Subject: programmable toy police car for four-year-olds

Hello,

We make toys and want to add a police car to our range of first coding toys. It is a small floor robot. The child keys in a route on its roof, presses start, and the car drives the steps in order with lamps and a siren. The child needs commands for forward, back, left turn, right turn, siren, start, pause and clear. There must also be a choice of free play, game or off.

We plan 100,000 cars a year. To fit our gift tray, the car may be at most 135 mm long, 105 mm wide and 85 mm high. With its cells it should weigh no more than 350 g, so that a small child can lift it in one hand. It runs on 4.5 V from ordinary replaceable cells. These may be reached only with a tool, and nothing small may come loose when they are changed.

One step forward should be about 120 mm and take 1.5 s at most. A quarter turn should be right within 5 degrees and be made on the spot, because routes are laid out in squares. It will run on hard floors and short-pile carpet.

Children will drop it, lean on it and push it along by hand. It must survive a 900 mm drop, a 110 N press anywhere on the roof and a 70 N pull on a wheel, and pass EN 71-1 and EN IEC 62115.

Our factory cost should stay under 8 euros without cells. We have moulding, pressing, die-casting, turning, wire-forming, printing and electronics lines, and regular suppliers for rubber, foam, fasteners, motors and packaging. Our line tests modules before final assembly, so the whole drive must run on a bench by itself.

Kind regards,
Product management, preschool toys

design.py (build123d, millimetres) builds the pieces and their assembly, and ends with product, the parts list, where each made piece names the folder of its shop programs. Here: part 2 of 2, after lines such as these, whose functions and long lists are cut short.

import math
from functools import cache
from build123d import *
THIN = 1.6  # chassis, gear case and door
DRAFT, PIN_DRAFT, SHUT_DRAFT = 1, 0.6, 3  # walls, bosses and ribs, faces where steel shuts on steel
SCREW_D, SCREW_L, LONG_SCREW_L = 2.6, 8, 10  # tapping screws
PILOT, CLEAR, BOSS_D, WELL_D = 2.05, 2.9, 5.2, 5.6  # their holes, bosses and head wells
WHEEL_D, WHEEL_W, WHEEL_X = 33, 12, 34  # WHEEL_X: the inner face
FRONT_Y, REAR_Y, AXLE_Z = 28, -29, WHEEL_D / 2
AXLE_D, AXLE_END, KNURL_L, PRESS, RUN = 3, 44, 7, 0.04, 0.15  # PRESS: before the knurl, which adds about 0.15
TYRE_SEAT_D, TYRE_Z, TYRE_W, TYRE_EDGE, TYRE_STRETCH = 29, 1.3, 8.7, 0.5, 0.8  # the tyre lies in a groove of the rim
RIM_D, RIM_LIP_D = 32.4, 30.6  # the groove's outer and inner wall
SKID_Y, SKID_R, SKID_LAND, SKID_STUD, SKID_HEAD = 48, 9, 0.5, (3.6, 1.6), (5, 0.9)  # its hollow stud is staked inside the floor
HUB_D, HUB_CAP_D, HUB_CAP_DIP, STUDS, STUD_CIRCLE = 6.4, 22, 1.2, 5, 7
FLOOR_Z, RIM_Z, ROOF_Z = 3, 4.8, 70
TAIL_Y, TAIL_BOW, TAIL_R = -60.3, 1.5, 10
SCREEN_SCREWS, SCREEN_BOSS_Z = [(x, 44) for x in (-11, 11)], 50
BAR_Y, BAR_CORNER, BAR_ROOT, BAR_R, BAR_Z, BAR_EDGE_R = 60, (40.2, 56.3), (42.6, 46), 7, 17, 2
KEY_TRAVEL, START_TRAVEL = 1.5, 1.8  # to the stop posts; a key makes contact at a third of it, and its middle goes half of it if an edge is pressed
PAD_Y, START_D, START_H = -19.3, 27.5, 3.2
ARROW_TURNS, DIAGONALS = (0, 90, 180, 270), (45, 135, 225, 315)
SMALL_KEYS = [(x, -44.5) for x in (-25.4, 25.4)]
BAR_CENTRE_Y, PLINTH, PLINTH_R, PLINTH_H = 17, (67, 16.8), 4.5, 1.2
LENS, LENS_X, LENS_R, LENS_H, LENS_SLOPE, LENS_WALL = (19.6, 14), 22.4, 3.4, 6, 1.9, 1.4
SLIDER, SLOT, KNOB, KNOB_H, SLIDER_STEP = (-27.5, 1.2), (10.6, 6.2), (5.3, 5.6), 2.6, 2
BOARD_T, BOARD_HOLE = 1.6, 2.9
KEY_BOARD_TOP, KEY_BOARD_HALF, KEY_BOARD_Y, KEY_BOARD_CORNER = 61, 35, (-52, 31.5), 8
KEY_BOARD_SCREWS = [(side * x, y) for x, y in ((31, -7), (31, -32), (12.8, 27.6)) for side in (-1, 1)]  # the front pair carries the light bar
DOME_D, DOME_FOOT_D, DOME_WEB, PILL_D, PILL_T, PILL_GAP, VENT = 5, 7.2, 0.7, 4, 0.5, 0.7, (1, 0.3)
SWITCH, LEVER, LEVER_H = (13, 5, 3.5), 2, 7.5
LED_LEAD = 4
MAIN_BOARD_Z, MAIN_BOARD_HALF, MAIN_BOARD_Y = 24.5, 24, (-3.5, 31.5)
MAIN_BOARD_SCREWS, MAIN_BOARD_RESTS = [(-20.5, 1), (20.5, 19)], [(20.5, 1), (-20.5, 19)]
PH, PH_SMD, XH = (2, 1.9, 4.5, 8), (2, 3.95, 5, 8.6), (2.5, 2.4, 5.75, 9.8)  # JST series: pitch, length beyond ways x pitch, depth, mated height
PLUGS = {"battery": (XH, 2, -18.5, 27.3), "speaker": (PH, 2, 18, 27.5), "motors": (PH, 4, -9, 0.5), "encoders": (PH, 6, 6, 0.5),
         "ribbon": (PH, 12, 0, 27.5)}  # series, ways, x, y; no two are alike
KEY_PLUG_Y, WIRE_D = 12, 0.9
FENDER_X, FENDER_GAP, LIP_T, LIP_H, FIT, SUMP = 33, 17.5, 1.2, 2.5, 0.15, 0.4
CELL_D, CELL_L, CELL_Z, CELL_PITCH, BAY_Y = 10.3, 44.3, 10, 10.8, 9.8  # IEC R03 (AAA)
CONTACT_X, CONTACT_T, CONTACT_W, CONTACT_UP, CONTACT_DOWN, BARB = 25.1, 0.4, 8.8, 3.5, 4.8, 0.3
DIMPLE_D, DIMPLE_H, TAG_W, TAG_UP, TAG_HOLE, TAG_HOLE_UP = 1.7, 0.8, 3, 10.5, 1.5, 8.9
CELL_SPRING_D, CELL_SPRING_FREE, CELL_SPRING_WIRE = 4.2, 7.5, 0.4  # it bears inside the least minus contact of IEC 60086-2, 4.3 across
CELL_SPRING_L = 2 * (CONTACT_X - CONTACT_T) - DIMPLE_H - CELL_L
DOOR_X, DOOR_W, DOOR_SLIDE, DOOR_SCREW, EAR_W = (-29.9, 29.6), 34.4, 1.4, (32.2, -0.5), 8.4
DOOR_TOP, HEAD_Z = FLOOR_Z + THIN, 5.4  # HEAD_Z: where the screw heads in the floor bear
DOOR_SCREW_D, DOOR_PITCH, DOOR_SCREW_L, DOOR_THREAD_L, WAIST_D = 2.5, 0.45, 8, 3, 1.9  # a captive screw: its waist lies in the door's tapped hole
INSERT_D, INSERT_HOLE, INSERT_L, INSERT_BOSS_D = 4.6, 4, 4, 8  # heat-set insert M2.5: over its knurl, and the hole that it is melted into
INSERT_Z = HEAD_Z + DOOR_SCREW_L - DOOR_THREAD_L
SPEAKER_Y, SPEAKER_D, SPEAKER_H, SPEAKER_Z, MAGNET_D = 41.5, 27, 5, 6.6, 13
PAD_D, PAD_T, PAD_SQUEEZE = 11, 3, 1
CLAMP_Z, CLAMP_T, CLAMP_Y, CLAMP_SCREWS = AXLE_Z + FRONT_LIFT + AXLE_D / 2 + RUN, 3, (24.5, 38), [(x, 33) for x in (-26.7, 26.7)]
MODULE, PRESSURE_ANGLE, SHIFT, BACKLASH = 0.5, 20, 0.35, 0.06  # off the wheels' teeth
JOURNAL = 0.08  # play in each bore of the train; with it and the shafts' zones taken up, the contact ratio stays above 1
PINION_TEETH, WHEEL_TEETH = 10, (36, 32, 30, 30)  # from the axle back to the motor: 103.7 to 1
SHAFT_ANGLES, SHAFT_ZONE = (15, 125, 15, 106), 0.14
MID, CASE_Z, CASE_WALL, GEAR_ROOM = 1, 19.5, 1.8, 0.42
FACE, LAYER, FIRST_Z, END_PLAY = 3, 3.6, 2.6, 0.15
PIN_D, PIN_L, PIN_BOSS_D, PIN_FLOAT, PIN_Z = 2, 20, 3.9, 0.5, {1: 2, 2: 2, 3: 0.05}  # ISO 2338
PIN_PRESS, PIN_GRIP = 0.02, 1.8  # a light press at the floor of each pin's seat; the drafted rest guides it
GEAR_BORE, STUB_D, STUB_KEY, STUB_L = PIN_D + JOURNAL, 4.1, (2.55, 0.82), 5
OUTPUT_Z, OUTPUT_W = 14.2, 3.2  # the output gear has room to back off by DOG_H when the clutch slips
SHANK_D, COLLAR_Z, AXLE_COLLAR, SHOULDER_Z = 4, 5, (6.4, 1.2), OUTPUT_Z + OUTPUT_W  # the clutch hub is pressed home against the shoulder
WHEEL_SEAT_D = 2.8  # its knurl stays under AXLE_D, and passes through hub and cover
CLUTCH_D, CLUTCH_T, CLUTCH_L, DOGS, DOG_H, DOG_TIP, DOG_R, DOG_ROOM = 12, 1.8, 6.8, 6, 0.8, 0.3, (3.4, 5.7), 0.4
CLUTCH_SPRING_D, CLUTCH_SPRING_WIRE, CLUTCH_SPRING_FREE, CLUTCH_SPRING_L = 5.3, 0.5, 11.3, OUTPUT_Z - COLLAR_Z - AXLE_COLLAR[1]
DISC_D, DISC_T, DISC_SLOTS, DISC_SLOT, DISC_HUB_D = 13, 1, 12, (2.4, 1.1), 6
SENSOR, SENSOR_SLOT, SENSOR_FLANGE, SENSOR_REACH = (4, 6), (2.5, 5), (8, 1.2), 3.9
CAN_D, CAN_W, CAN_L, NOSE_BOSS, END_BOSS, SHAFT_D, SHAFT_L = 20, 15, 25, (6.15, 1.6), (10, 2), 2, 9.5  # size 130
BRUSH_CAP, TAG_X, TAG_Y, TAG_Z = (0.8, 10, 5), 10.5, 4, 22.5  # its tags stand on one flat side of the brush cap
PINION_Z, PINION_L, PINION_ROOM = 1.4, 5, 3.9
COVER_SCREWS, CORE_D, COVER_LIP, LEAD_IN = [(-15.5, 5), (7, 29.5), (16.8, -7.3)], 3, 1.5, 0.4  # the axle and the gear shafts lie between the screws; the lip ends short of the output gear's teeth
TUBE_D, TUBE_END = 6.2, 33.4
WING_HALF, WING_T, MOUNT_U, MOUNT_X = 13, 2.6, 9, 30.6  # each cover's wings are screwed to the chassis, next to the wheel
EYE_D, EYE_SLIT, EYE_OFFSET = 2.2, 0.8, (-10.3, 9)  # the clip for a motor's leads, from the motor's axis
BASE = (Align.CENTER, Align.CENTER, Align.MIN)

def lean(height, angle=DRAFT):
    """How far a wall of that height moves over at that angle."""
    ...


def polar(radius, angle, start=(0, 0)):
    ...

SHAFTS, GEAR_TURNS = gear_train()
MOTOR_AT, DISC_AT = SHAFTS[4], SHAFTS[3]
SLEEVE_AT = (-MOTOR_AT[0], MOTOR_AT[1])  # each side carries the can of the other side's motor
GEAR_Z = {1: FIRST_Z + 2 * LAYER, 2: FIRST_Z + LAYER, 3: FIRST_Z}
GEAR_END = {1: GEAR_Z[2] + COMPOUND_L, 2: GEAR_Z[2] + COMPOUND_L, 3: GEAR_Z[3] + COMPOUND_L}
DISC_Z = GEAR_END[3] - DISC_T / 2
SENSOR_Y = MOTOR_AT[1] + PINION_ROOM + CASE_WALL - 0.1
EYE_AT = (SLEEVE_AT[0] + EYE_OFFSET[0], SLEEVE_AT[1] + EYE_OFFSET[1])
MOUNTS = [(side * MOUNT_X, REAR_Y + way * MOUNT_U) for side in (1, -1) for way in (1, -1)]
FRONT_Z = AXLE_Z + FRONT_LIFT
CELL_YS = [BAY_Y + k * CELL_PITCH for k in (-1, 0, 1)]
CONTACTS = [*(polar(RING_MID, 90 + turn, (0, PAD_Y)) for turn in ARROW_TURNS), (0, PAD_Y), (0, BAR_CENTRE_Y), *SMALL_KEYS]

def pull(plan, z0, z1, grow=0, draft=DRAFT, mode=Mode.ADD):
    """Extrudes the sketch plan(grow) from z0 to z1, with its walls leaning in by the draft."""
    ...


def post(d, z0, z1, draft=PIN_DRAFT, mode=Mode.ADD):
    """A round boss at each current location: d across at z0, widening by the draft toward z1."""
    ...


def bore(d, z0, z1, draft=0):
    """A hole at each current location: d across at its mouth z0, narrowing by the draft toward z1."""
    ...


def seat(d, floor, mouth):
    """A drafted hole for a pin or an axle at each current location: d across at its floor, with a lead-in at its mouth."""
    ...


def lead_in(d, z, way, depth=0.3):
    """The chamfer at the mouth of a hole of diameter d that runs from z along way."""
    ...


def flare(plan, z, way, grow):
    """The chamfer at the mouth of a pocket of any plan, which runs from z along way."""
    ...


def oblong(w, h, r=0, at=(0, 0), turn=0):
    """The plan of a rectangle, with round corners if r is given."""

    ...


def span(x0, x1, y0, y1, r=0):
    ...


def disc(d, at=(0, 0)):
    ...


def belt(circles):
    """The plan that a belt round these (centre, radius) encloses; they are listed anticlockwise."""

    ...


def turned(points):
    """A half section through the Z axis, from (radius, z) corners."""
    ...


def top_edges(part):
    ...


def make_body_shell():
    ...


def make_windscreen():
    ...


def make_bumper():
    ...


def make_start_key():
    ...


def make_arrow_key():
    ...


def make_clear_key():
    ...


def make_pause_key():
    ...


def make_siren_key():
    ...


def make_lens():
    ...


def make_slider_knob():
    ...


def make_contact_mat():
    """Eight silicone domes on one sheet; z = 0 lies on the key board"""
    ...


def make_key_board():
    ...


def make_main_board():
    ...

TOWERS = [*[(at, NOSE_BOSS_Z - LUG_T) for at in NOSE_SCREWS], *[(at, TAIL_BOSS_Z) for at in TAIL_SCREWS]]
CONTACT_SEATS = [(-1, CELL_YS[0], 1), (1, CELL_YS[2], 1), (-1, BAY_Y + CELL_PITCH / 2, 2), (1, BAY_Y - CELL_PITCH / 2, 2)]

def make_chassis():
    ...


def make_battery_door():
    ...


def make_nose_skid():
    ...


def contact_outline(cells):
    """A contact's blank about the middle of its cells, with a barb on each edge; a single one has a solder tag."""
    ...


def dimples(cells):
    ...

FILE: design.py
def contact_hole(cells):
    """The hole that pilots the strip; in a tag it takes the lead."""
    return (0, TAG_HOLE_UP) if cells == 1 else (0, 0)


def contact(cells):
    with BuildPart() as plate:
        with BuildSketch():
            Polygon(*contact_outline(cells), align=None)
            with Locations(contact_hole(cells)):
                Circle(TAG_HOLE / 2, mode=Mode.SUBTRACT)
        extrude(amount=CONTACT_T)
        with Locations(*dimples(cells)):
            post(DIMPLE_D, CONTACT_T + DIMPLE_H, CONTACT_T, 45)
            post(DIMPLE_D, DIMPLE_H, 0, 45, Mode.SUBTRACT)
    return plate.part


def make_single_contact():
    return contact(1)


def make_bridging_contact():
    return contact(2)


def coil(outer, wire, length):
    """A coil spring as a tube of its fitted length"""
    with BuildPart() as spring:
        with BuildSketch():
            Circle(outer / 2)
            Circle(outer / 2 - wire, mode=Mode.SUBTRACT)
        extrude(amount=length)
    return spring.part


def make_contact_spring():
    return coil(CELL_SPRING_D, CELL_SPRING_WIRE, CELL_SPRING_L)


def make_speaker_clamp():
    """Presses the speaker onto its ring through a foam pad, and closes the front axle's saddles."""
    with BuildPart() as clamp:
        with BuildSketch(Plane.XY.offset(CLAMP_Z)):
            add(span(-FENDER_X + 0.1, FENDER_X - 0.1, *CLAMP_Y, 1.5)(0))
            add(belt([((0, FRONT_Y + 4), MAGNET_D / 2 - 0.5), ((0, SPEAKER_Y), MAGNET_D / 2 - 0.5)])(0))
            with Locations(*CLAMP_SCREWS):
                Circle(CLEAR / 2, mode=Mode.SUBTRACT)
        extrude(amount=CLAMP_T)
        with Locations((0, SPEAKER_Y)):
            pad_top = SPEAKER_Z + SPEAKER_H + PAD_T - PAD_SQUEEZE
            post(MAGNET_D - 3, pad_top, CLAMP_Z, DRAFT)
            bore(MAGNET_D - 6.2, pad_top, CLAMP_Z, DRAFT)
    return clamp.part


# ---------------------------------------------------------------- gearbox
def tip_radius(teeth):
    return MODULE * (teeth / 2 + (SHIFT + 0.9 if teeth == PINION_TEETH else 1.1 - SHIFT))


def gear_plan(teeth):
    """Involute teeth, the first on +X. Pinions are shifted out and wheels in by the same amount."""
    shift, pressure = SHIFT if teeth == PINION_TEETH else -SHIFT, math.radians(PRESSURE_ANGLE)
    base, root, tip = MODULE * teeth / 2 * math.cos(pressure), MODULE * (teeth / 2 + shift - 1.25), tip_radius(teeth)
    thickness = math.pi / 2 + 2 * shift * math.tan(pressure) - (teeth != PINION_TEETH) * BACKLASH / MODULE
    involute = lambda angle: math.tan(angle) - angle
    half = lambda r: math.degrees(thickness / teeth + involute(pressure) - involute(math.acos(min(base / r, 1))))
    start = max(base, root)
    radii = [start + (tip - start) * (k / 4) ** 1.5 for k in range(5)]
    with BuildSketch() as sketch:
        with BuildLine():
            for k in range(teeth):
                middle = 360 * k / teeth
                for side in (1, -1):
                    Spline(*[polar(r, middle + side * half(r)) for r in radii])
                    if root < base:
                        Line(polar(root, middle + side * half(base)), polar(base, middle + side * half(base)))
                CenterArc((0, 0), tip, middle - half(tip), 2 * half(tip))
                CenterArc((0, 0), root, middle + half(start), 360 / teeth - 2 * half(start))
        make_face()
    return sketch.sketch


def stub_plan(grow, reach=STUB_KEY[0]):
    """The stub with the key that turns the encoder disc; the key stands on the pinion's first tooth."""
    with BuildSketch() as sketch:
        Circle(STUB_D / 2 + grow)
        Rectangle(reach + grow, STUB_KEY[1] + 2 * grow, align=(Align.MIN, Align.CENTER))
    return sketch.sketch


def make_motor_pinion():
    with BuildPart() as pinion:
        extrude(gear_plan(PINION_TEETH), amount=PINION_L, dir=(0, 0, 1))
        bore(SHAFT_D - PRESS, 0, PINION_L)
        for z, way in ((0, 1), (PINION_L, -1)):
            lead_in(SHAFT_D - PRESS, z, way)
    return pinion.part


def compound_gear(teeth, pinion_l, stub_l):
    with BuildPart() as gear:
        extrude(gear_plan(teeth), amount=FACE, dir=(0, 0, 1))
        with BuildSketch(Plane.XY.offset(FACE)):
            Circle(tip_radius(teeth) - 2.5)
            Circle(tip_radius(PINION_TEETH) + 0.3, mode=Mode.SUBTRACT)
        extrude(amount=THIN - FACE, mode=Mode.SUBTRACT)
        extrude(Pos(0, 0, FACE) * gear_plan(PINION_TEETH), amount=pinion_l, dir=(0, 0, 1))
        if stub_l:
            pull(stub_plan, FACE + pinion_l, FACE + pinion_l + stub_l, -0.02, PIN_DRAFT)
            post(GEAR_BORE, FACE + pinion_l + 1, FACE + pinion_l + stub_l, mode=Mode.SUBTRACT)
        bore(GEAR_BORE, 0, FACE + pinion_l + stub_l)
        seat(GEAR_BORE, FACE / 2, 0)
    return gear.part


def make_compound_gear():
    return compound_gear(WHEEL_TEETH[2], FACE + 1, STUB_L)


def make_third_gear():
    return compound_gear(WHEEL_TEETH[1], GEAR_END[1] - GEAR_Z[1] - FACE, 0)


def dogs(z, grow=0, ends=0):
    """The clutch's radial face teeth, with flanks at 45 degrees, which point down from z. Their pockets are longer at both ends, so that the teeth can turn as they climb."""
    half = DOG_TIP / 2 + grow
    with BuildPart() as dog:
        with BuildSketch(Plane.YZ.offset(DOG_R[0] - ends)):
            Polygon((-half, z - DOG_H - grow), (half, z - DOG_H - grow), (half + DOG_H + grow, z), (-half - DOG_H - grow, z), align=None)
        extrude(amount=DOG_R[1] - DOG_R[0] + 2 * ends)
    return [Rot(0, 0, 360 * k / DOGS) * dog.part for k in range(DOGS)]


def make_output_gear():
    with BuildPart() as gear:
        extrude(gear_plan(WHEEL_TEETH[0]), amount=OUTPUT_W, dir=(0, 0, 1))
        with BuildSketch():
            Circle(tip_radius(WHEEL_TEETH[0]) - 2.5)
            Circle(CLUTCH_SPRING_D / 2 + 0.6, mode=Mode.SUBTRACT)
        extrude(amount=1.1, mode=Mode.SUBTRACT)
        add(dogs(OUTPUT_W, 0.02, DOG_ROOM), mode=Mode.SUBTRACT)
        bore(SHANK_D + JOURNAL, 0, OUTPUT_W)
        lead_in(SHANK_D + JOURNAL, 0, 1)
    return gear.part


def make_clutch_hub():
    with BuildPart() as hub:
        post(CLUTCH_D, 0, CLUTCH_T, 0)
        post(HUB_D, CLUTCH_L, CLUTCH_T)
        add(dogs(0))
        bore(AXLE_D - PRESS, 0, CLUTCH_L)
        lead_in(AXLE_D - PRESS, 0, 1, 0.2)
    return hub.part


def make_clutch_spring():
    return coil(CLUTCH_SPRING_D, CLUTCH_SPRING_WIRE, CLUTCH_SPRING_L)


def make_encoder_disc():
    """It slides onto the stub and its key, and is shut in between the pinion and the cover."""
    with BuildPart() as wheel:
        post(DISC_HUB_D - 0.1, 0, STUB_L - DISC_T)
        with BuildSketch(Plane.XY.offset(STUB_L - DISC_T)):
            Circle(DISC_D / 2)
            with PolarLocations(DISC_D / 2, DISC_SLOTS, 180 / DISC_SLOTS):
                Rectangle(2 * DISC_SLOT[0], DISC_SLOT[1], mode=Mode.SUBTRACT)
        extrude(amount=DISC_T)
        pull(lambda g: stub_plan(g, DISC_HUB_D / 2 + 0.2), 0, STUB_L, 0.05, PIN_DRAFT, Mode.SUBTRACT)
    return wheel.part


HALF_AXLE = [(0, 0.3), (SHANK_D / 2 - 0.3, 0.3), (SHANK_D / 2, 0.6), (SHANK_D / 2, COLLAR_Z), (AXLE_COLLAR[0] / 2, COLLAR_Z), (AXLE_COLLAR[0] / 2, COLLAR_Z + AXLE_COLLAR[1]),
             (SHANK_D / 2, COLLAR_Z + AXLE_COLLAR[1]), (SHANK_D / 2, SHOULDER_Z), (AXLE_D / 2, SHOULDER_Z), (AXLE_D / 2, WHEEL_X - 0.3), (WHEEL_SEAT_D / 2, WHEEL_X),
             (WHEEL_SEAT_D / 2, AXLE_END - 0.4), (WHEEL_SEAT_D / 2 - 0.4, AXLE_END), (0, AXLE_END)]
FRONT_AXLE = [(0, -AXLE_END), (AXLE_D / 2 - 0.4, -AXLE_END), (AXLE_D / 2, 0.4 - AXLE_END), (AXLE_D / 2, AXLE_END - 0.4), (AXLE_D / 2 - 0.4, AXLE_END), (0, AXLE_END)]


def make_half_axle():
    with BuildPart() as axle:
        revolve(turned(HALF_AXLE), Axis.Z)
    return axle.part


def make_front_axle():
    with BuildPart() as axle:
        revolve(turned(FRONT_AXLE), Axis.Z)
    return axle.part


chamber_plan = belt([(SHAFTS[0], tip_radius(WHEEL_TEETH[0]) + GEAR_ROOM), (SHAFTS[1], tip_radius(WHEEL_TEETH[1]) + GEAR_ROOM), (SHAFTS[3], tip_radius(WHEEL_TEETH[3]) + GEAR_ROOM),
                     ((DISC_AT[0] + 4, MOTOR_AT[1]), PINION_ROOM), (MOTOR_AT, PINION_ROOM), (SHAFTS[2], tip_radius(WHEEL_TEETH[2]) + GEAR_ROOM)])
screw_lobe = belt([(COVER_SCREWS[2], BOSS_D / 2 + 0.5), (SHAFTS[1], 7)])
CASE_LEAN = lean(CASE_Z - MID, PIN_DRAFT)


def can_plan(grow, at=SLEEVE_AT):
    """The section of a size-130 motor."""
    with BuildSketch() as sketch:
        with Locations(at):
            Circle(CAN_D / 2 + grow)
            Rectangle(CAN_W + 2 * grow, 2 * CAN_D, mode=Mode.INTERSECT)
    return sketch.sketch


tag_room = oblong(6, BRUSH_CAP[1] + 1, at=(SLEEVE_AT[0] - CAN_W / 2 - 2.7, SLEEVE_AT[1]))  # the cover's cup is open on the side of the motor's tags


def make_gear_frame():
    with BuildPart() as half:
        for plan, wall in ((chamber_plan, CASE_WALL), (can_plan, CASE_WALL), (screw_lobe, 0), (span(-5, 5, 10, MOTOR_AT[1]), 0)):
            pull(plan, 0, MID, wall + lean(MID))
        mirror(about=Plane.YZ)
        for plan in (chamber_plan, can_plan):
            pull(plan, MID, CASE_Z, CASE_WALL)
        with Locations(*COVER_SCREWS):
            post(BOSS_D + 0.2, CASE_Z, MID)
        for plan, play in ((chamber_plan, 0), (can_plan, 0.12)):
            pull(plan, MID, CASE_Z, play, -PIN_DRAFT, Mode.SUBTRACT)
            flare(plan, CASE_Z, -1, play + CASE_LEAN)
        post(HUB_D + 0.2, COLLAR_Z - END_PLAY, MID)
        for shaft, z in GEAR_Z.items():
            with Locations(SHAFTS[shaft]):
                post(PIN_BOSS_D, z - END_PLAY, MID)
        with Locations(SHAFTS[3]):  # the second pin's boss is cut back where the first gear's teeth pass
            bore(2 * (tip_radius(WHEEL_TEETH[3]) + GEAR_ROOM) + 0.08, GEAR_Z[2], GEAR_Z[3] - END_PLAY, PIN_DRAFT)
        for shaft, z in GEAR_Z.items():  # the pins are pressed in, and stand square while the cover goes on
            with Locations(SHAFTS[shaft]):
                bore(PIN_D - PIN_PRESS, PIN_Z[shaft] + PIN_GRIP, PIN_Z[shaft])
                seat(PIN_D, PIN_Z[shaft] + PIN_GRIP, z - END_PLAY)
        pull(oblong(SENSOR[0], 3, at=(DISC_AT[0], SENSOR_Y - 1)), DISC_Z - SENSOR[1] / 2 - 0.1, CASE_Z, 0.1, -PIN_DRAFT, Mode.SUBTRACT)
    with BuildPart() as holes:  # what runs through the middle wall, for one side; a motor goes in with its pinion on
        with Locations(MOTOR_AT):
            post(NOSE_BOSS[0] + RUN, -MID, MID, 0)
            post(NOSE_BOSS[0] + RUN, LEAD_IN - MID, -MID, 45)
        with Locations(*COVER_SCREWS):
            post(CORE_D, CASE_Z - SCREW_L, -MID)
            post(PILOT, CASE_Z, CASE_Z - SCREW_L, -PIN_DRAFT)
    with BuildPart() as frame:
        for turn in (0, 180):
            add(Rot(0, turn, 0) * half.part)
        for turn in (0, 180):
            add(Rot(0, turn, 0) * holes.part, mode=Mode.SUBTRACT)
        for way in (1, -1):
            seat(SHANK_D + JOURNAL, 0, way * (COLLAR_Z - END_PLAY))
    return frame.part


def make_gear_cover():
    outside, can_end, hub_end = CASE_Z + THIN, MID + CAN_L + 0.25, SHOULDER_Z + CLUTCH_L + END_PLAY
    finger_y = SENSOR_Y + SENSOR_FLANGE[1] + 0.1
    with BuildPart() as cover:
        with BuildSketch(Plane.XY.offset(CASE_Z)):
            add([chamber_plan(CASE_WALL - lean(CASE_Z - MID)), can_plan(CASE_WALL)])
            add(belt([(COVER_SCREWS[0], BOSS_D / 2 + 0.4), ((0, 0), 6), (MOTOR_AT, 3), (SLEEVE_AT, 6)])(0))
            add(belt([(COVER_SCREWS[1], BOSS_D / 2 + 0.4), (MOTOR_AT, 3), ((DISC_AT[0] + 2.2, finger_y - 1), 3)])(0))
            add(belt([((-WING_HALF + 1, WING_T / 2), 3), ((0, 0), 6)])(0))
            add([screw_lobe(0), disc(EYE_D + 2 * THIN, EYE_AT)(0)])
            with Locations(*COVER_SCREWS):
                Circle(CLEAR / 2, mode=Mode.SUBTRACT)
            with Locations(EYE_AT):
                Circle(EYE_D / 2, mode=Mode.SUBTRACT)
                Rectangle(EYE_D + THIN, EYE_SLIT, rotation=150, align=(Align.MIN, Align.CENTER), mode=Mode.SUBTRACT)
        extrude(amount=THIN, dir=(0, 0, 1))
        # Outside: the wings with a slot for each screw, the motor's cup, the clutch's dome, the axle tube and the pins' pads
        pull(span(-WING_HALF, WING_HALF, 0, WING_T), outside, TUBE_END, lean(MOUNT_X - outside, PIN_DRAFT), PIN_DRAFT)
        with BuildSketch(Plane.XZ):
            with Locations(*[(side * MOUNT_U, MOUNT_X + 3) for side in (1, -1)]):
                SlotCenterToCenter(6, CLEAR, rotation=90)
        extrude(amount=2 * WING_T, both=True, mode=Mode.SUBTRACT)
        pull(can_plan, outside, can_end + THIN, CASE_WALL - 0.05, DRAFT)
        post(HUB_D + 1 + 2 * THIN, hub_end + THIN, outside, DRAFT)
        post(TUBE_D, TUBE_END, hub_end + THIN)
        for shaft, z in PIN_Z.items():
            with Locations(SHAFTS[shaft]):
                post(BOSS_D - 0.4, z + PIN_L + PIN_FLOAT + 1.2, outside)
        # Inside: the lip that centres it in the frame, thrust bosses, and the tongue and fingers that hold the interrupter
        with BuildSketch(Plane.XY.offset(CASE_Z)):  # the lead-in is on the frame's mouth
            add(chamber_plan(CASE_LEAN - 0.08))
            add(chamber_plan(CASE_LEAN - 1.1), mode=Mode.SUBTRACT)
        extrude(amount=COVER_LIP, dir=(0, 0, -1))
        extrude(Pos(0, 0, CASE_Z) * oblong(SENSOR[0], 2.2, at=(DISC_AT[0], SENSOR_Y - 1.2))(0), amount=CASE_Z - DISC_Z - SENSOR[1] / 2 - 0.15, dir=(0, 0, -1))
        for side in (1, -1):
            pull(oblong(1.5, 1.3, at=(DISC_AT[0] + side * 2.9, finger_y + 0.65)), CASE_Z, DISC_Z - 1, 0, PIN_DRAFT)
        for shaft, z in GEAR_END.items():
            with Locations(SHAFTS[shaft]):
                post(PIN_BOSS_D + 1.2 * (shaft == 3), z + END_PLAY, CASE_Z)
                seat(PIN_D + JOURNAL, PIN_Z[shaft] + PIN_L + PIN_FLOAT, z + END_PLAY)
        pull(can_plan, CASE_Z, can_end, 0.3, DRAFT, Mode.SUBTRACT)
        flare(can_plan, CASE_Z, 1, 0.3)
        with Locations(SLEEVE_AT):
            bore(END_BOSS[0] + 0.2, can_end, can_end + THIN)
            lead_in(END_BOSS[0] + 0.2, can_end, 1)
        pull(tag_room, CASE_Z, can_end + THIN, 0, -DRAFT, Mode.SUBTRACT)
        bore(HUB_D + 1.2, CASE_Z, hub_end, DRAFT)
        seat(AXLE_D + JOURNAL, TUBE_END, hub_end)
    return cover.part


# ---------------------------------------------------------------- wheels: z = 0 is the inner face
def wheel(tread, hub_z, axle_d):
    """A hollow wheel with a dished hub cap; tread: the corners of its outer wall, from the inner face out."""
    inside, dish, cap = tread[0][0] - THIN - 0.2, WHEEL_W - HUB_CAP_DIP, HUB_CAP_D / 2
    with BuildPart() as part:
        revolve(turned([(0, 0), *tread, (cap + 1, WHEEL_W), (cap, dish), (HUB_D / 2 + 1.5, dish), (HUB_D / 2, WHEEL_W - 0.2), (0, WHEEL_W - 0.2)]), Axis.Z)
        fillet(top_edges(part), 1.2)
        bore(2 * inside, 0, dish - THIN, DRAFT)
        post(HUB_D, hub_z, dish - 1)
        for k in range(STUDS):  # ribs
            pull(oblong(inside - 2, 1.1, 0, polar(inside / 2 + 1.3, 360 * k / STUDS), 360 * k / STUDS), dish - 1, WHEEL_W / 2, 0, PIN_DRAFT)
        with PolarLocations(STUD_CIRCLE + 0.8, STUDS, 180 / STUDS):
            post(2.2, dish + 0.6, dish, 15)
        bore(axle_d - PRESS, hub_z, AXLE_END - WHEEL_X)
        lead_in(axle_d - PRESS, hub_z, 1)
    return part.part


def make_front_wheel():
    return wheel([(WHEEL_D / 2, 0), (WHEEL_D / 2 - lean(WHEEL_W, PIN_DRAFT), WHEEL_W)], FENDER_X + 0.2 - WHEEL_X, AXLE_D)


def make_rear_wheel():
    bed, lip, shoulder = TYRE_SEAT_D / 2, RIM_LIP_D / 2, TYRE_Z + TYRE_W
    return wheel([(bed, 0), (lip, TYRE_Z / 2), (lip, TYRE_Z), (bed, TYRE_Z), (bed, shoulder), (RIM_D / 2, shoulder), (RIM_D / 2 - lean(WHEEL_W - shoulder), WHEEL_W)], 0, WHEEL_SEAT_D)


def make_tyre():
    with BuildPart() as tyre:
        with BuildSketch():
            Circle(WHEEL_D / 2)
            Circle((TYRE_SEAT_D - TYRE_STRETCH) / 2, mode=Mode.SUBTRACT)
        extrude(amount=TYRE_W)
        chamfer(tyre.edges().filter_by(GeomType.CIRCLE), TYRE_EDGE)
    return tyre.part


# ---------------------------------------------------------------- bought parts
def pan_screw(d, length, head_d, head_h, tip):
    with BuildPart() as screw:
        revolve(turned([(0, -length), (tip[0] / 2, -length), (d / 2, tip[1] - length), (d / 2, 0), (head_d / 2, 0), (head_d / 2, head_h), (0, head_h)]), Axis.Z)
        fillet(top_edges(screw), 0.9)
        with BuildSketch(Plane.XY.offset(head_h)):
            for turn in (0, 90):
                Rectangle(2.6, 0.6, rotation=turn)
        extrude(amount=-1.2, mode=Mode.SUBTRACT)
    return screw.part


def make_screw(length=SCREW_L):
    return pan_screw(SCREW_D, length, 4.9, 2.16, (0.5, 2.08))


def make_door_screw():
    with BuildPart() as screw:
        add(pan_screw(DOOR_SCREW_D, DOOR_SCREW_L, 5, 2.1, (WAIST_D, 0.3)))
        bore(DOOR_SCREW_D + 1, 0, DOOR_THREAD_L - DOOR_SCREW_L)
        post(WAIST_D, 0, DOOR_THREAD_L - DOOR_SCREW_L, 0)
    return screw.part


def make_door_insert():
    """The crests of its knurl, which melt 0.3 deep into the boss all round, are left off"""
    with BuildPart() as insert:
        post(INSERT_HOLE + PRESS, 0, -INSERT_L, 0)
        bore(DOOR_SCREW_D, 0, -INSERT_L)
    return insert.part


def make_speaker_pad():
    with BuildPart() as pad:
        Cylinder(PAD_D / 2, PAD_T, align=BASE)
    return pad.part


def make_gear_pin():
    with BuildPart() as pin:
        Cylinder(PIN_D / 2, PIN_L, align=BASE)
        chamfer(pin.edges().filter_by(GeomType.CIRCLE), 0.2)
    return pin.part


def make_cell():
    with BuildPart() as cell:
        Cylinder(CELL_D / 2, CELL_L - 1.2, align=BASE)
        chamfer(cell.edges().filter_by(GeomType.CIRCLE), 0.4)
        post(3.7, CELL_L - 1.2, CELL_L, 0)
    return cell.part


def make_motor_case():
    """Can, magnets and brush cap; z = 0 is the front face."""
    with BuildPart() as case:
        extrude(can_plan(0, (0, 0)), amount=CAN_L, dir=(0, 0, -1))
        post(NOSE_BOSS[0], 0, NOSE_BOSS[1], 0)
        post(END_BOSS[0], -CAN_L, -CAN_L - END_BOSS[1], 0)
        with Locations((CAN_W / 2, 0, -CAN_L)):
            Box(*BRUSH_CAP, align=(Align.MIN, Align.CENTER, Align.MIN))
        with Locations(*[(CAN_W / 2, side * TAG_Y, -TAG_Z) for side in (1, -1)]):
            Box(TAG_X - CAN_W / 2, 0.4, 2, align=(Align.MIN, Align.CENTER, Align.CENTER))
        bore(CAN_W - 1.4, -1.5, 2.5 - CAN_L)
        bore(SHAFT_D + 0.04, NOSE_BOSS[1], -CAN_L - END_BOSS[1])
    return case.part


def make_motor_rotor():
    with BuildPart() as rotor:
        post(SHAFT_D, SHAFT_L, -CAN_L - END_BOSS[1] + 0.3, 0)
        chamfer(top_edges(rotor), 0.2)
        post(CAN_W - 2, -4, -16, 0)
        post(4, -1.6, 2.6 - CAN_L, 0)
    return rotor.part


def make_capacitor():
    """A ceramic disc whose leads lie on a motor's tags."""
    with BuildPart() as capacitor:
        Cylinder(2, 1.6)
        Box(0.5, 2 * TAG_Y + 1, 0.5)
    return capacitor.part


def make_interrupter():
    """Fork and carrier board as one body, whose sizes are assumed. y = 0 is the underside of its flange; the fork points down"""
    length = SENSOR_Y - DISC_AT[1] - SENSOR_REACH
    with BuildPart() as sensor:
        Box(SENSOR[0], length, SENSOR[1], align=(Align.CENTER, Align.MAX, Align.CENTER))
        Box(*SENSOR_FLANGE, SENSOR[1], align=(Align.CENTER, Align.MIN, Align.CENTER))
        with Locations((0, -length, 0)):
            Box(SENSOR[0], SENSOR_SLOT[1], SENSOR_SLOT[0], align=(Align.CENTER, Align.MIN, Align.CENTER), mode=Mode.SUBTRACT)
    return sensor.part


def make_speaker():
    radius, magnet = SPEAKER_D / 2, MAGNET_D / 2
    with BuildPart() as speaker:
        revolve(turned([(0, 0.6), (4, 1.4), (radius - 1.5, 0.3), (radius - 1.5, 0), (radius, 0), (radius, 1.8), (radius - 2, 1.8), (magnet, 3), (magnet, SPEAKER_H), (0, SPEAKER_H)]), Axis.Z)
        with Locations((radius - 3.5, 1, 1.6)):
            Box(3, 7, 1.6, align=BASE)
    return speaker.part


def make_switch_case():
    """Its eight pins are left off"""
    with BuildPart() as case:
        Box(*SWITCH, align=BASE)
        with Locations((0, 0, 1)):
            Box(SWITCH[0] - 2, SWITCH[1] - 1.4, SWITCH[2] - 1.5, align=BASE, mode=Mode.SUBTRACT)
            Box(LEVER + 2 * SLIDER_STEP, LEVER + 0.1, SWITCH[2], align=BASE, mode=Mode.SUBTRACT)
    return case.part


def make_switch_lever():
    with BuildPart() as lever:
        with Locations((0, 0, 1.03)):
            Box(SWITCH[0] - 2.2 - 2 * SLIDER_STEP, SWITCH[1] - 1.46, SWITCH[2] - 1.56, align=BASE)
            Box(LEVER, LEVER, LEVER_H - 1.03, align=BASE)
        chamfer(top_edges(lever), 0.3)
    return lever.part


def make_led():
    with BuildPart() as led:
        post(3, 1, 5.16, 0)
        fillet(top_edges(led), 1.4)
        post(3.8, 0, 1, 0)
        Box(3, 0.5, LED_LEAD, align=(Align.CENTER, Align.CENTER, Align.MAX))
    return led.part


def make_carbon_pill():
    with BuildPart() as pill:
        Cylinder(PILL_D / 2, PILL_T, align=BASE)
    return pill.part


def make_connector(series, ways):
    """A JST header with its keyed plug pushed in, as one piece and without its pins"""
    pitch, end, depth, height = series
    row = pitch * ways + PH[1]
    with BuildPart() as connector:
        Box(pitch * ways + end, depth, height - 2, align=BASE)
        Box(row - 1.1, PH[2] - 1.1, height - 0.8, align=BASE)
        with Locations((0, 0, height - 0.8)):
            Box(row - 0.1, PH[2] - 0.6, 0.8, align=BASE)
        with Locations((0, -depth / 2, 2)):
            Box(row - 4.6, 1, height - 4, align=BASE, mode=Mode.SUBTRACT)
    return connector.part


# ---------------------------------------------------------------- places
def facing(origin, side):
    """A place whose Z points along +x (side 1) or -x (side -1), and whose Y points up."""
    return Location(Plane(origin, x_dir=(0, side, 0), z_dir=(side, 0, 0)))


def from_below(at, z):
    return Location((*at, z), (180, 0, 0))


SIDE_NAMES = {1: "right", -1: "left"}
GEAR_SIDES = [facing((0, REAR_Y, AXLE_Z), side) for side in SIDE_NAMES]
CELL_WAYS = list(zip((-1, 1, -1), CELL_YS))  # the way that each plus pole points
MAIN_BOARD_TOP, KEY_BOARD_Z = MAIN_BOARD_Z + BOARD_T, KEY_BOARD_TOP - BOARD_T
UP, DOWN, AHEAD, BACK, RIGHT, LEFT = (0, 0, 1), (0, 0, -1), (0, 1, 0), (0, -1, 0), (1, 0, 0), (-1, 0, 0)


def on_shaft(shaft, z):
    """The right and the left place of a gear, turned into mesh."""
    return [side * Location((*SHAFTS[shaft], z), (0, 0, GEAR_TURNS[shaft])) for side in GEAR_SIDES]

def pin_x(plug, pin):
    series, ways, x, _ = PLUGS[plug]
    return x + series[0] * (pin - (ways - 1) / 2)


def wire(colour, way, plug, pin):
    """A 28 AWG lead along (point, direction) pairs, which ends in a plug on the main board."""
    series, _, _, y = PLUGS[plug]
    end = ((pin_x(plug, pin), y, MAIN_BOARD_TOP + series[3]), DOWN)
    return {"d": WIRE_D, "finish": f"{colour} plastic", "through": [["body", list(point), list(direction)] for point, direction in [*way, end]]}


def harness():
    """Every lead of the car; a drop of hot glue, which isn't drawn, relieves each soldered end"""
    plug_z, tag_x, tag_z = MAIN_BOARD_TOP + PH[3], CONTACT_X - CONTACT_T, CELL_Z + TAG_UP
    leads = [wire("red", [((-tag_x - 0.2, CELL_YS[0], tag_z), UP), ((-25.6, 4, 32), (0, 0.7, 1)), ((-23, 16, 40), (0.3, 1, 0.2)), ((-18.5, 24, 41), (0.5, 1, 0))], "battery", 1),
             wire("black", [((tag_x, CELL_YS[2], CELL_Z + TAG_HOLE_UP), (-0.6, 1, 0)), ((20, 23.4, 19), LEFT), ((-15, 23, 19.2), LEFT), ((-23, 23, 19.8), (-1, 0, 0.2)), ((-26.5, 22.8, 25), UP),
                            ((-26, 23.5, 35), (0.1, 0.2, 1)), ((-22.8, 25.8, 40), (1, 0.6, 0))], "battery", 0)]
    for side, name in SIDE_NAMES.items():
        # A motor's tags lie on the far side from its wheel. Its leads are clipped into the cover there, and run inboard, away from the tyre
        tag_y, eye_y, eye_z = REAR_Y + side * (MOTOR_AT[0] + TAG_X), REAR_Y - side * EYE_AT[0], AXLE_Z + EYE_AT[1]
        for k, colour in enumerate(("orange", "brown")):
            pin, way, inboard = (k if side > 0 else 3 - k), 2 * k - 1, (side, 0, 0)
            tag, eye = (-side * (MID + TAG_Z + 1), tag_y - side * 0.6, AXLE_Z + MOTOR_AT[1] - way * TAG_Y), (-side * (CASE_Z + THIN / 2), eye_y, eye_z + way * 0.5)
            clipped = [(tag, (-side * k, 0, 1)), *[((-side * 26.5, eye_y, eye_z - 5), UP)] * k, (eye, inboard)]
            if side > 0:
                onward = [((-16, eye_y + 1.5, eye[2]), (1, 1, -0.2))]
            else:
                onward = [((14 - k, eye_y + 1, 52 + k), (-1, 0.6, 0.8)), ((7.5 - k, -41, 54.5 + k), (-0.4, 1, 0)), ((pin_x("motors", pin) + 2, -10, 54 + k), (-0.3, 1, -0.2))]
            leads.append(wire(colour, [*clipped, *onward, ((pin_x("motors", pin), PLUGS["motors"][3], 41), DOWN)], "motors", pin))
        for k, colour in enumerate(("yellow", "green", "white")):
            pin, x, y, z = k + 3 * (side > 0), side * DISC_Z + 1.5 * (k - 1), REAR_Y + side * DISC_AT[0], AXLE_Z + SENSOR_Y + SENSOR_FLANGE[1]
            over = [((x + 2, y + 8, 56.8), (0.4, 1, 0)), ((pin_x("encoders", pin) - 1.5, -10, 56.8), (0.4, 1, 0))] if side < 0 else [((x - 2.5, y + 6.5, 53), (-0.4, 1, 0))]
            leads.append(wire(colour, [((x, y, z), UP), *over, ((pin_x("encoders", pin), PLUGS["encoders"][3], 44), DOWN)], "encoders", pin))
    for k, colour in enumerate(("blue", "grey")):
        x, y, to = SPEAKER_D / 2 - 3.5, SPEAKER_Y - 1 + 4 * k, pin_x("speaker", k)
        leads.append(wire(colour, [((x, y, SPEAKER_Z + 3.2), UP), ((x + 2 + 2 * k, y - 0.5, 22), (0.3, -0.2, 1)), ((to, 34.5, plug_z + 1.5), UP), ((to, 31, plug_z + 5), BACK)], "speaker", k))
    for k in range(PLUGS["ribbon"][1]):  # about 90 mm in two folds, so that the shell can be tipped open to reach the plugs
        x = pin_x("ribbon", k)
        loop = [((KEY_PLUG_Y, KEY_BOARD_Z - PH_SMD[3]), DOWN), ((8, 41), DOWN), ((8, 34.5), DOWN), ((13, 29.5), AHEAD), ((18, 34.5), UP), ((18.5, 50.5), UP), ((23.5, 55.5), AHEAD),
                ((31, 55.5), AHEAD), ((36, 50.5), DOWN), ((35.7, 42.5), DOWN), ((31.5, 38.3), BACK)]
        leads.append(wire("red" if k == 0 else "grey", [((x, *at), direction) for at, direction in loop], "ribbon", k))
    return leads


if __name__ == "__main__":
    screw, long_screw, arrow_key, lens, led, pill = make_screw(), make_screw(LONG_SCREW_L), make_arrow_key(), make_lens(), make_led(), make_carbon_pill()
    compound, third, output, pinion, pin = make_compound_gear(), make_third_gear(), make_output_gear(), make_motor_pinion(), make_gear_pin()
    cover, half_axle, clutch_hub, clutch_spring, encoder_disc = make_gear_cover(), make_half_axle(), make_clutch_hub(), make_clutch_spring(), make_encoder_disc()
    motor, rotor, capacitor, interrupter = make_motor_case(), make_motor_rotor(), make_capacitor(), make_interrupter()
    front_wheel, rear_wheel, tyre = make_front_wheel(), make_rear_wheel(), make_tyre()
    single, bridging, contact_spring, cell = make_single_contact(), make_bridging_contact(), make_contact_spring(), make_cell()
    plugs = {name: Location((x, y, MAIN_BOARD_TOP)) * make_connector(series, ways) for name, (series, ways, x, y) in PLUGS.items()}
    assembly = Compound(children=[
        Location() * make_chassis(),  # Chassis-1
        Location() * make_body_shell(),  # Body shell-1
        Location() * make_windscreen(),  # Windscreen-1
        Location() * make_bumper(),  # Bumper-1
        *[Location((side * LENS_X, BAR_CENTRE_Y, ROOF_Z), (0, 0, 90 - 90 * side)) * lens for side in SIDE_NAMES],  # Lens
        *[Location((0, PAD_Y, ROOF_Z), (0, 0, turn)) * arrow_key for turn in ARROW_TURNS],  # Arrow key
        Location((0, PAD_Y, ROOF_Z)) * make_start_key(),  # Start key-1
        Location((0, BAR_CENTRE_Y, ROOF_Z)) * make_siren_key(),  # Siren key-1
        Location((*SMALL_KEYS[0], ROOF_Z)) * make_clear_key(),  # Clear key-1
        Location((*SMALL_KEYS[1], ROOF_Z)) * make_pause_key(),  # Pause key-1
        Location((*SLIDER, ROOF_Z)) * make_slider_knob(),  # Slider knob-1
        Location((0, 0, KEY_BOARD_TOP)) * make_contact_mat(),  # Contact mat-1
        *[Location((*at, KEY_BOARD_TOP + PILL_GAP)) * pill for at in CONTACTS],  # Carbon pill
        Location((0, 0, KEY_BOARD_Z)) * make_key_board(),  # Key board-1
        Location((*SLIDER, KEY_BOARD_TOP)) * make_switch_case(),  # Mode switch-1
        Location((*SLIDER, KEY_BOARD_TOP)) * make_switch_lever(),  # Mode switch lever-1
        Location((-LENS_X, BAR_CENTRE_Y, KEY_BOARD_TOP + LED_LEAD)) * led,  # Red LED-1
        Location((LENS_X, BAR_CENTRE_Y, KEY_BOARD_TOP + LED_LEAD)) * led,  # Blue LED-1
        Location((0, 0, MAIN_BOARD_Z)) * make_main_board(),  # Main board-1
        plugs["battery"],  # Battery connector-1
        plugs["speaker"],  # Two-way connector-1
        plugs["motors"],  # Four-way connector-1
        plugs["encoders"],  # Six-way connector-1
        plugs["ribbon"],  # Ribbon connector-1
        from_below((0, KEY_PLUG_Y), KEY_BOARD_Z) * make_connector(PH_SMD, PLUGS["ribbon"][1]),  # Key board connector-1
        GEAR_SIDES[0] * make_gear_frame(),  # Gear frame-1
        *[side * cover for side in GEAR_SIDES],  # Gear cover
        *[side * Location((*MOTOR_AT, -MID)) * motor for side in GEAR_SIDES],  # Motor
        *[place * rotor for place in on_shaft(4, -MID)],  # Motor rotor
        *[side * Location((MOTOR_AT[0] + TAG_X + 0.25, MOTOR_AT[1], -MID - TAG_Z), (0, 90, 0)) * capacitor for side in GEAR_SIDES],  # Suppression capacitor
        *[place * pinion for place in on_shaft(4, PINION_Z)],  # Motor pinion
        *[side * Location((*SHAFTS[shaft], z)) * pin for side in GEAR_SIDES for shaft, z in PIN_Z.items()],  # Gear pin
        *[place * compound for shaft in (3, 2) for place in on_shaft(shaft, GEAR_Z[shaft])],  # Compound gear
        *[place * third for place in on_shaft(1, GEAR_Z[1])],  # Third gear
        *[place * encoder_disc for place in on_shaft(3, GEAR_END[3] - STUB_L)],  # Encoder disc
        *[side * Location((DISC_AT[0], SENSOR_Y, DISC_Z)) * interrupter for side in GEAR_SIDES],  # Encoder interrupter
        *[side * half_axle for side in GEAR_SIDES],  # Half axle
        *[place * clutch_spring for place in on_shaft(0, COLLAR_Z + AXLE_COLLAR[1])],  # Clutch spring
        *[place * output for place in on_shaft(0, OUTPUT_Z)],  # Output gear
        *[place * clutch_hub for place in on_shaft(0, SHOULDER_Z)],  # Clutch hub
        *[place * rear_wheel for place in on_shaft(0, WHEEL_X)],  # Rear wheel
        *[place * tyre for place in on_shaft(0, WHEEL_X + TYRE_Z)],  # Tyre
        facing((0, FRONT_Y, FRONT_Z), 1) * make_front_axle(),  # Front axle-1
        *[facing((side * WHEEL_X, FRONT_Y, FRONT_Z), side) * front_wheel for side in SIDE_NAMES],  # Front wheel
        Location((0, SKID_Y, 0)) * make_nose_skid(),  # Nose skid-1
        Location((0, SPEAKER_Y, SPEAKER_Z)) * make_speaker(),  # Speaker-1
        Location((0, SPEAKER_Y, SPEAKER_Z + SPEAKER_H)) * make_speaker_pad(),  # Speaker pad-1
        Location() * make_speaker_clamp(),  # Speaker clamp-1
        *[facing((end * CONTACT_X, y, CELL_Z), -end) * single for end, y, cells in CONTACT_SEATS if cells == 1],  # Single contact
        *[facing((end * CONTACT_X, y, CELL_Z), -end) * bridging for end, y, cells in CONTACT_SEATS if cells == 2],  # Bridging contact
        *[facing((way * (CONTACT_T - CONTACT_X), y, CELL_Z), way) * contact_spring for way, y in CELL_WAYS],  # Contact spring
        *[facing((way * (CONTACT_T - CONTACT_X + CELL_SPRING_L), y, CELL_Z), way) * cell for way, y in CELL_WAYS],  # Cell
        Location() * make_battery_door(),  # Battery door-1
        Location((*DOOR_SCREW, INSERT_Z + INSERT_L)) * make_door_insert(),  # Door insert-1
        from_below(DOOR_SCREW, HEAD_Z) * make_door_screw(),  # Door screw-1
        *[side * Location((*at, CASE_Z + THIN)) * screw for side in GEAR_SIDES for at in COVER_SCREWS],  # Cover screw
        *[Location((*at, AXLE_Z + WING_T)) * long_screw for at in MOUNTS],  # Gearbox screw
        *[Location((*at, CLAMP_Z + CLAMP_T)) * long_screw for at in CLAMP_SCREWS],  # Clamp screw
        *[Location((*at, MAIN_BOARD_TOP)) * screw for at in MAIN_BOARD_SCREWS],  # Main board screw
        *[from_below(at, SCREEN_BOSS_Z - THIN) * screw for at in SCREEN_SCREWS],  # Windscreen screw
        *[from_below(at, KEY_BOARD_Z) * screw for at in KEY_BOARD_SCREWS],  # Key board screw
        *[from_below(at, top - THIN) * long_screw for at, top in TOWERS],  # Body screw
    ])

    def copies(name, count):
        return [f"{name}-{k + 1}" for k in range(count)]

    def made(name, material, finish, **more):
        return {name: {"folder": name.lower().replace(" ", "_"), "material": material, "finish": finish, **more}}

    def put(names, way, travel):
        return {"put": names if isinstance(names, list) else [names], "from": list(way), "travel": travel}

    BLUE, YELLOW, BLACK, GEAR_WHITE = "#0b57b5 plastic", "#ffd912 plastic", "#141416 plastic", "#ecebe4 plastic"
    MOTOR = "brushed DC motor, size 130, knurled shaft, 4.5 V, 0.5 mNm at 7000 rpm, 0.3 A"
    SLIDE_SWITCH = "slide switch 2P3T, 6 V 1 A, with detents"
    KEYS = dict(zip(("forward key", "left key", "back key", "right key", "start key", "siren key", "clear key", "pause key"),
                    [*copies("Arrow key", 4), "Start key-1", "Siren key-1", "Clear key-1", "Pause key-1"]))

    TRAVELS = {name: START_TRAVEL if name == "start key" else KEY_TRAVEL for name in KEYS}
    HEADERS = ["Battery connector-1", "Two-way connector-1", "Four-way connector-1", "Six-way connector-1", "Ribbon connector-1"]

    bodies = {"body": ["Chassis-1"], "front wheels": ["Front axle-1", *copies("Front wheel", 2)], "slider": ["Slider knob-1", "Mode switch lever-1"]}
    joints = [{"name": "front wheels", "type": "hinge", "on": "body", "moves": "front wheels", "at": [0, FRONT_Y, FRONT_Z], "axis": LEFT},
              {"name": "slider", "type": "slide", "on": "body", "moves": "slider", "at": [*SLIDER, ROOF_Z], "axis": RIGHT, "range": [-SLIDER_STEP, SLIDER_STEP],
               "holds_by": ["Mode switch-1", "Mode switch lever-1"]}]
    stops = [{"joint": "slider", "at": side * SLIDER_STEP, "between": ["Mode switch lever-1", "Mode switch-1"]} for side in SIDE_NAMES]
    joins = [*[[wheel_copy, "Front axle-1", "press"] for wheel_copy in copies("Front wheel", 2)],
             *[[plate, "Chassis-1", "press"] for plate in (*copies("Single contact", 2), *copies("Bridging contact", 2), "Door insert-1")],
             *[[spring, plate, "solder"] for spring, plate in zip(copies("Contact spring", 3), ("Bridging contact-2", "Bridging contact-1", "Single contact-2"))],
             *[[part, "Key board-1", "solder"] for part in ("Mode switch-1", "Red LED-1", "Blue LED-1", "Key board connector-1")],
             *[[part, "Main board-1", "solder"] for part in HEADERS],
             *[[pin_copy, "Gear frame-1", "press"] for pin_copy in copies("Gear pin", 6)],
             ["Speaker pad-1", "Speaker-1", "glue"], ["Nose skid-1", "Chassis-1", "stake"],
             *[["Contact mat-1", pill_copy, "overmould"] for pill_copy in copies("Carbon pill", len(CONTACTS))]]
    for (name, key), at in zip(KEYS.items(), CONTACTS):
        bodies[name] = [key]
        joints.append({"name": name, "type": "slide", "on": "body", "moves": name, "at": [*at, ROOF_Z], "axis": DOWN, "range": [0, TRAVELS[name]], "holds_by": ["Contact mat-1", key]})
        stops += [{"joint": name, "at": 0, "between": [key, "Body shell-1"]}, {"joint": name, "at": TRAVELS[name], "between": [key, "Key board-1"]}]

    # The frame lies flat in a nest: with both motors in, one side is filled and closed before it is turned over for the other
    couples, drives, motors, sides, wheels = [], [], [], [], []
    for k, (side, name) in enumerate(SIDE_NAMES.items(), 1):
        out, back = (side, 0, 0), (-side, 0, 0)
        train = {f"{name} wheel": [f"Output gear-{k}", f"Half axle-{k}", f"Clutch spring-{k}", f"Clutch hub-{k}", f"Rear wheel-{k}", f"Tyre-{k}"],
                 f"{name} third gear": [f"Third gear-{k}"], f"{name} second gear": [f"Compound gear-{k + 2}"],
                 f"{name} first gear": [f"Compound gear-{k}", f"Encoder disc-{k}"], f"{name} rotor": [f"Motor pinion-{k}", f"Motor rotor-{k}"]}
        bodies.update(train)
        joints += [{"name": shaft, "type": "hinge", "on": "body", "moves": shaft, "at": [side * OUTPUT_Z, REAR_Y + side * u, AXLE_Z + w], "axis": LEFT} for shaft, (u, w) in zip(train, SHAFTS)]
        couples += [{"follows": fast, "drive": slow, "ratio": -teeth / PINION_TEETH, "between": [train[fast][0], train[slow][0]]} for slow, fast, teeth in zip(train, list(train)[1:], WHEEL_TEETH)]
        # 0.5 mN m and 7000 rpm through 103.7 to 1 at 60%; the driver's limit of 0.5 A gives the peak; the bridge brakes by shorting the motor
        drives.append({"joint": f"{name} wheel", "by": [f"Motor-{k}", f"Motor rotor-{k}"], "rated": 0.03, "peak": 0.05, "speed": 405, "brake": False})
        joins += [[f"Motor pinion-{k}", f"Motor rotor-{k}", "press"], [f"Clutch hub-{k}", f"Half axle-{k}", "press"],
                  [f"Rear wheel-{k}", f"Half axle-{k}", "press"], [f"Tyre-{k}", f"Rear wheel-{k}", "press"], [f"Suppression capacitor-{k}", f"Motor-{k}", "solder"]]
        motors += [{"group": f"{name} motor", "steps": [put([f"Motor-{k}", f"Motor rotor-{k}"], out, 0), put(f"Motor pinion-{k}", out, 12), put(f"Suppression capacitor-{k}", (0, side, 0), 10)]},
                   put(f"@{name} motor", back, 35)]
        sides += [put(copies("Gear pin", 3 * k)[-3:], out, 25),
                  *[put(gear, out, 25) for gear in (f"Compound gear-{k}", f"Compound gear-{k + 2}", f"Third gear-{k}", f"Encoder disc-{k}")],
                  {"group": f"{name} axle", "steps": [put(f"Half axle-{k}", out, 0), *[put(f"{part}-{k}", out, 45) for part in ("Clutch spring", "Output gear", "Clutch hub")]]},
                  put(f"@{name} axle", out, 30), put(f"Encoder interrupter-{k}", UP, 20), put(f"Gear cover-{k}", out, 35), put(copies("Cover screw", 3 * k)[-3:], out, 20)]
        wheels += [{"group": f"{name} wheel", "steps": [put(f"Rear wheel-{k}", out, 0), put(f"Tyre-{k}", back, 12)]}, put(f"@{name} wheel", out, 15)]

    order = [
        put("Chassis-1", UP, 0), put("Nose skid-1", DOWN, 10), put("Door insert-1", UP, 20), put("Single contact-1", DOWN, 25),
        *[step for k, (plate, way) in enumerate((("Bridging contact-2", LEFT), ("Bridging contact-1", RIGHT), ("Single contact-2", LEFT)), 1)
          for step in ({"group": f"sprung contact {k}", "steps": [put(plate, UP, 0), put(f"Contact spring-{k}", way, 10)]}, put(f"@sprung contact {k}", DOWN, 25))],
        {"group": "gearbox", "steps": [put("Gear frame-1", UP, 0), *motors, *sides, *wheels]}, put("@gearbox", UP, 60), put(copies("Gearbox screw", 4), UP, 50),
        put("Speaker-1", UP, 30), put("Speaker pad-1", UP, 30),
        {"group": "front axle", "steps": [put("Front axle-1", UP, 0), put("Front wheel-1", RIGHT, 15), put("Front wheel-2", LEFT, 15)]}, put("@front axle", UP, 40),
        put("Speaker clamp-1", UP, 30), put(copies("Clamp screw", 2), UP, 30),
        {"group": "main board", "steps": [put("Main board-1", UP, 0), put(HEADERS, UP, 10)]},
        put("@main board", UP, 40), put(copies("Main board screw", 2), UP, 30),
        {"group": "top", "steps": [
            put("Body shell-1", UP, 0), put("Windscreen-1", UP, 40), put(copies("Windscreen screw", 2), DOWN, 55), put("Bumper-1", AHEAD, 20),
            put(copies("Lens", 2), DOWN, 75), put(list(KEYS.values()), DOWN, 75), put("Slider knob-1", DOWN, 75),
            {"group": "mat", "steps": [put(copies("Carbon pill", len(CONTACTS)), UP, 0), put("Contact mat-1", UP, 10)]}, put("@mat", DOWN, 70),
            {"group": "key board", "steps": [put("Key board-1", UP, 0), put(["Mode switch-1", "Mode switch lever-1"], UP, 10), put(["Red LED-1", "Blue LED-1"], UP, 10), put("Key board connector-1", DOWN, 10)]},
            put("@key board", DOWN, 70), put(copies("Key board screw", len(KEY_BOARD_SCREWS)), DOWN, 65)]},
        put("@top", UP, 60), put(copies("Body screw", 4), DOWN, 60),
        # The screw is run through the door beforehand, and comes on with it; each cell goes in with its spring pushed back
        put(copies("Cell", 3), DOWN, 20), {"put": ["Battery door-1"], "path": [[DOOR_SLIDE, 0, 0], [0, 0, -15]]}, put("Door screw-1", DOWN, 12)]

    product = {
        "name": "Programmable toy police car (wheeled floor robot)",
        "yearly": 100000,
        "pieces": {
            **made("Body shell", "ABS", BLUE), **made("Windscreen", "ABS", BLACK), **made("Bumper", "ABS", "white plastic"), **made("Lens", "PC", "frosted clear"),
            **made("Arrow key", "ABS", YELLOW), **made("Start key", "ABS", YELLOW), **made("Siren key", "ABS", YELLOW), **made("Clear key", "ABS", YELLOW),
            **made("Pause key", "ABS", YELLOW), **made("Slider knob", "ABS", YELLOW), **made("Contact mat", "silicone", "light grey rubber"),
            **made("Chassis", "ABS", BLUE), **made("Battery door", "ABS", BLUE), **made("Speaker clamp", "ABS", BLACK),
            **made("Front wheel", "ABS", BLACK), **made("Rear wheel", "ABS", BLACK), **made("Tyre", "TPE", "black rubber"), **made("Nose skid", "acetal (POM)", BLACK, set=True),
            **made("Gear frame", "ABS", "grey plastic"), **made("Gear cover", "ABS", "grey plastic"),
            **made("Motor pinion", "acetal (POM)", GEAR_WHITE), **made("Compound gear", "acetal (POM)", GEAR_WHITE), **made("Third gear", "acetal (POM)", GEAR_WHITE),
            **made("Output gear", "acetal (POM)", GEAR_WHITE), **made("Clutch hub", "acetal (POM)", GEAR_WHITE), **made("Encoder disc", "acetal (POM)", BLACK),
            **made("Half axle", "cold-heading steel C10C", "nickel"), **made("Front axle", "cold-heading steel C10C", "nickel"),
            **made("Single contact", "steel DC01", "nickel"), **made("Bridging contact", "steel DC01", "nickel"),
            **made("Contact spring", "spring steel", "nickel"), **made("Clutch spring", "spring steel", "steel"),
            **made("Key board", "FR4", "black"), **made("Main board", "FR4", "green"),
            "Motor": {"bought": MOTOR, "material": "steel", "finish": "zinc steel", "grams": 11},
            "Motor rotor": {"bought": MOTOR, "material": "steel", "finish": "steel", "grams": 6},
            "Suppression capacitor": {"bought": "ceramic disc capacitor 100 nF 50 V", "finish": "orange plastic", "grams": 0.1},
            "Encoder interrupter": {"bought": "slotted photo interrupter, 2.5 mm gap, three leads", "finish": BLACK, "grams": 0.5},
            "Speaker": {"bought": "film speaker 27 mm, 8 ohm 0.25 W", "finish": "dark grey plastic", "grams": 5},
            "Mode switch": {"bought": SLIDE_SWITCH, "finish": "blackened steel", "grams": 0.6},
            "Mode switch lever": {"bought": SLIDE_SWITCH, "finish": BLACK, "grams": 0.1},
            "Red LED": {"bought": "LED 3", "finish": "red plastic"},
            "Blue LED": {"bought": "LED 3", "finish": "light blue plastic"},
            "Carbon pill": {"bought": "conductive carbon rubber pill 4 x 0.5", "material": "silicone", "finish": "black rubber", "grams": 0.01},
            "Two-way connector": {"bought": "JST PH 2-way header and plug, 2 A", "finish": "white plastic", "grams": 0.2},
            "Four-way connector": {"bought": "JST PH 4-way header and plug, 2 A", "finish": "white plastic", "grams": 0.4},
            "Six-way connector": {"bought": "JST PH 6-way header and plug, 2 A", "finish": "white plastic", "grams": 0.5},
            "Battery connector": {"bought": "JST XH 2-way header and plug, 3 A", "finish": "white plastic", "grams": 0.4},
            "Ribbon connector": {"bought": "JST PH 12-way header and plug, 2 A", "finish": "white plastic", "grams": 1},
            "Key board connector": {"bought": "JST PH 12-way surface-mount header and plug, 2 A", "finish": "white plastic", "grams": 1.2},
            "Cell": {"bought": "CELL AAA", "grams": 11.5},
            "Gear pin": {"bought": f"ISO2338 {PIN_D}x{PIN_L}"},
            "Speaker pad": {"bought": f"self-adhesive foam pad {PAD_D} x {PAD_T}", "material": "foam", "finish": "black rubber", "grams": 0.02},
            "Door insert": {"bought": f"knurled heat-set insert M{DOOR_SCREW_D} x {INSERT_L}, {INSERT_D} across, for a {INSERT_HOLE} mm hole", "material": "brass", "finish": "brass", "grams": 0.3,
                            "threads": [{"male": False, "d": DOOR_SCREW_D, "pitch": DOOR_PITCH, "from": [0, 0, 0], "to": [0, 0, -INSERT_L]}]},
            "Door screw": {"bought": f"captive pan-head screw M{DOOR_SCREW_D} x {DOOR_SCREW_L}, waisted", "material": "steel", "finish": "zinc steel", "grams": 0.5,
                           "threads": [{"male": True, "d": DOOR_SCREW_D, "pitch": DOOR_PITCH, "from": [0, 0, DOOR_THREAD_L - DOOR_SCREW_L], "to": [0, 0, -DOOR_SCREW_L]}]},
            **{f"{name} screw": {"bought": f"TAPPING {SCREW_D}x{SCREW_L}"} for name in ("Cover", "Main board", "Windscreen", "Key board")},
            **{f"{name} screw": {"bought": f"TAPPING {SCREW_D}x{LONG_SCREW_L}"} for name in ("Gearbox", "Clamp", "Body")}},
        "bodies": bodies, "joints": joints, "stops": stops, "joins": joins, "couples": couples, "drives": drives,
        "bends": [["Contact mat-1", key] for key in KEYS.values()],
        "rolls": {"along": AHEAD, "wheels": [["right wheel", "Tyre-1"], ["left wheel", "Tyre-2"]]},
        # Supply: three AAA cells, 4.5 V, 0.9 A running and 1.3 A at most, by the battery leads to the main board's reverse guard, resettable fuse and power transistor (PMN48XP, 4 A).
        # One pole of the mode switch grounds that transistor's gate through the ribbon, with 5 microamperes; in its middle position controller and motors are cut off.
        # Motor rail, 4.5 V: one bridge of a DRV8847 for each motor, with its own dead time and a limit of 0.5 A, by the motor leads. No brakes: the bridges short the motors.
        # Speaker: 0.24 A from the motor rail, by a transistor and the speaker leads.
        # Logic rail, 4.3 V, 50 mA: behind a diode and its own storage, so that a start doesn't reset the ATtiny1616.
        # Encoders: 6 mA each, through three leads, from the controller pin that also wakes the bridges; asleep, the car draws about 20 microamperes.
        # Keys (3 x 3 matrix, with the pause key that stops a run), the switch's mode pole and both LEDs: the ATtiny1616, through the ribbon.
        "cables": harness(),
        "order": order,
        "tolerances": {"Gear frame": {"datums": [[0, 20, MID], [0, 0, 2]], "features": [{"at": [*SHAFTS[shaft], z + 1.5], "position": SHAFT_ZONE} for shaft, z in PIN_Z.items()]},
                       "Gear cover": {"datums": [[*polar(BOSS_D / 2 - 0.5, 0, COVER_SCREWS[2]), CASE_Z], [0, 0, MOUNT_X]],
                                      "features": [{"at": [*SHAFTS[shaft], z + PIN_L - 1], "position": SHAFT_ZONE} for shaft, z in PIN_Z.items()]}},
        "show": [{"move": {"slider": -SLIDER_STEP}, "seconds": 0.4},
                 *[{"move": {key: depth}, "seconds": 0.15} for key in ("clear key", "forward key", "forward key", "back key", "siren key", "start key") for depth in (TRAVELS[key], 0)],
                 {"light": True, "seconds": 0.4}, *[{"move": {"roll": way}, "seconds": 1.3, "steady": True} for way in (120, 240, 120)]],
        "spec": {"size": [BAR_Y - TAIL_Y, 2 * (WHEEL_X + WHEEL_W), ROOF_Z + LENS_H], "grams": 275, "volts": 4.5, "use": "toy", "drop_mm": 900}}  # the mass is an estimate
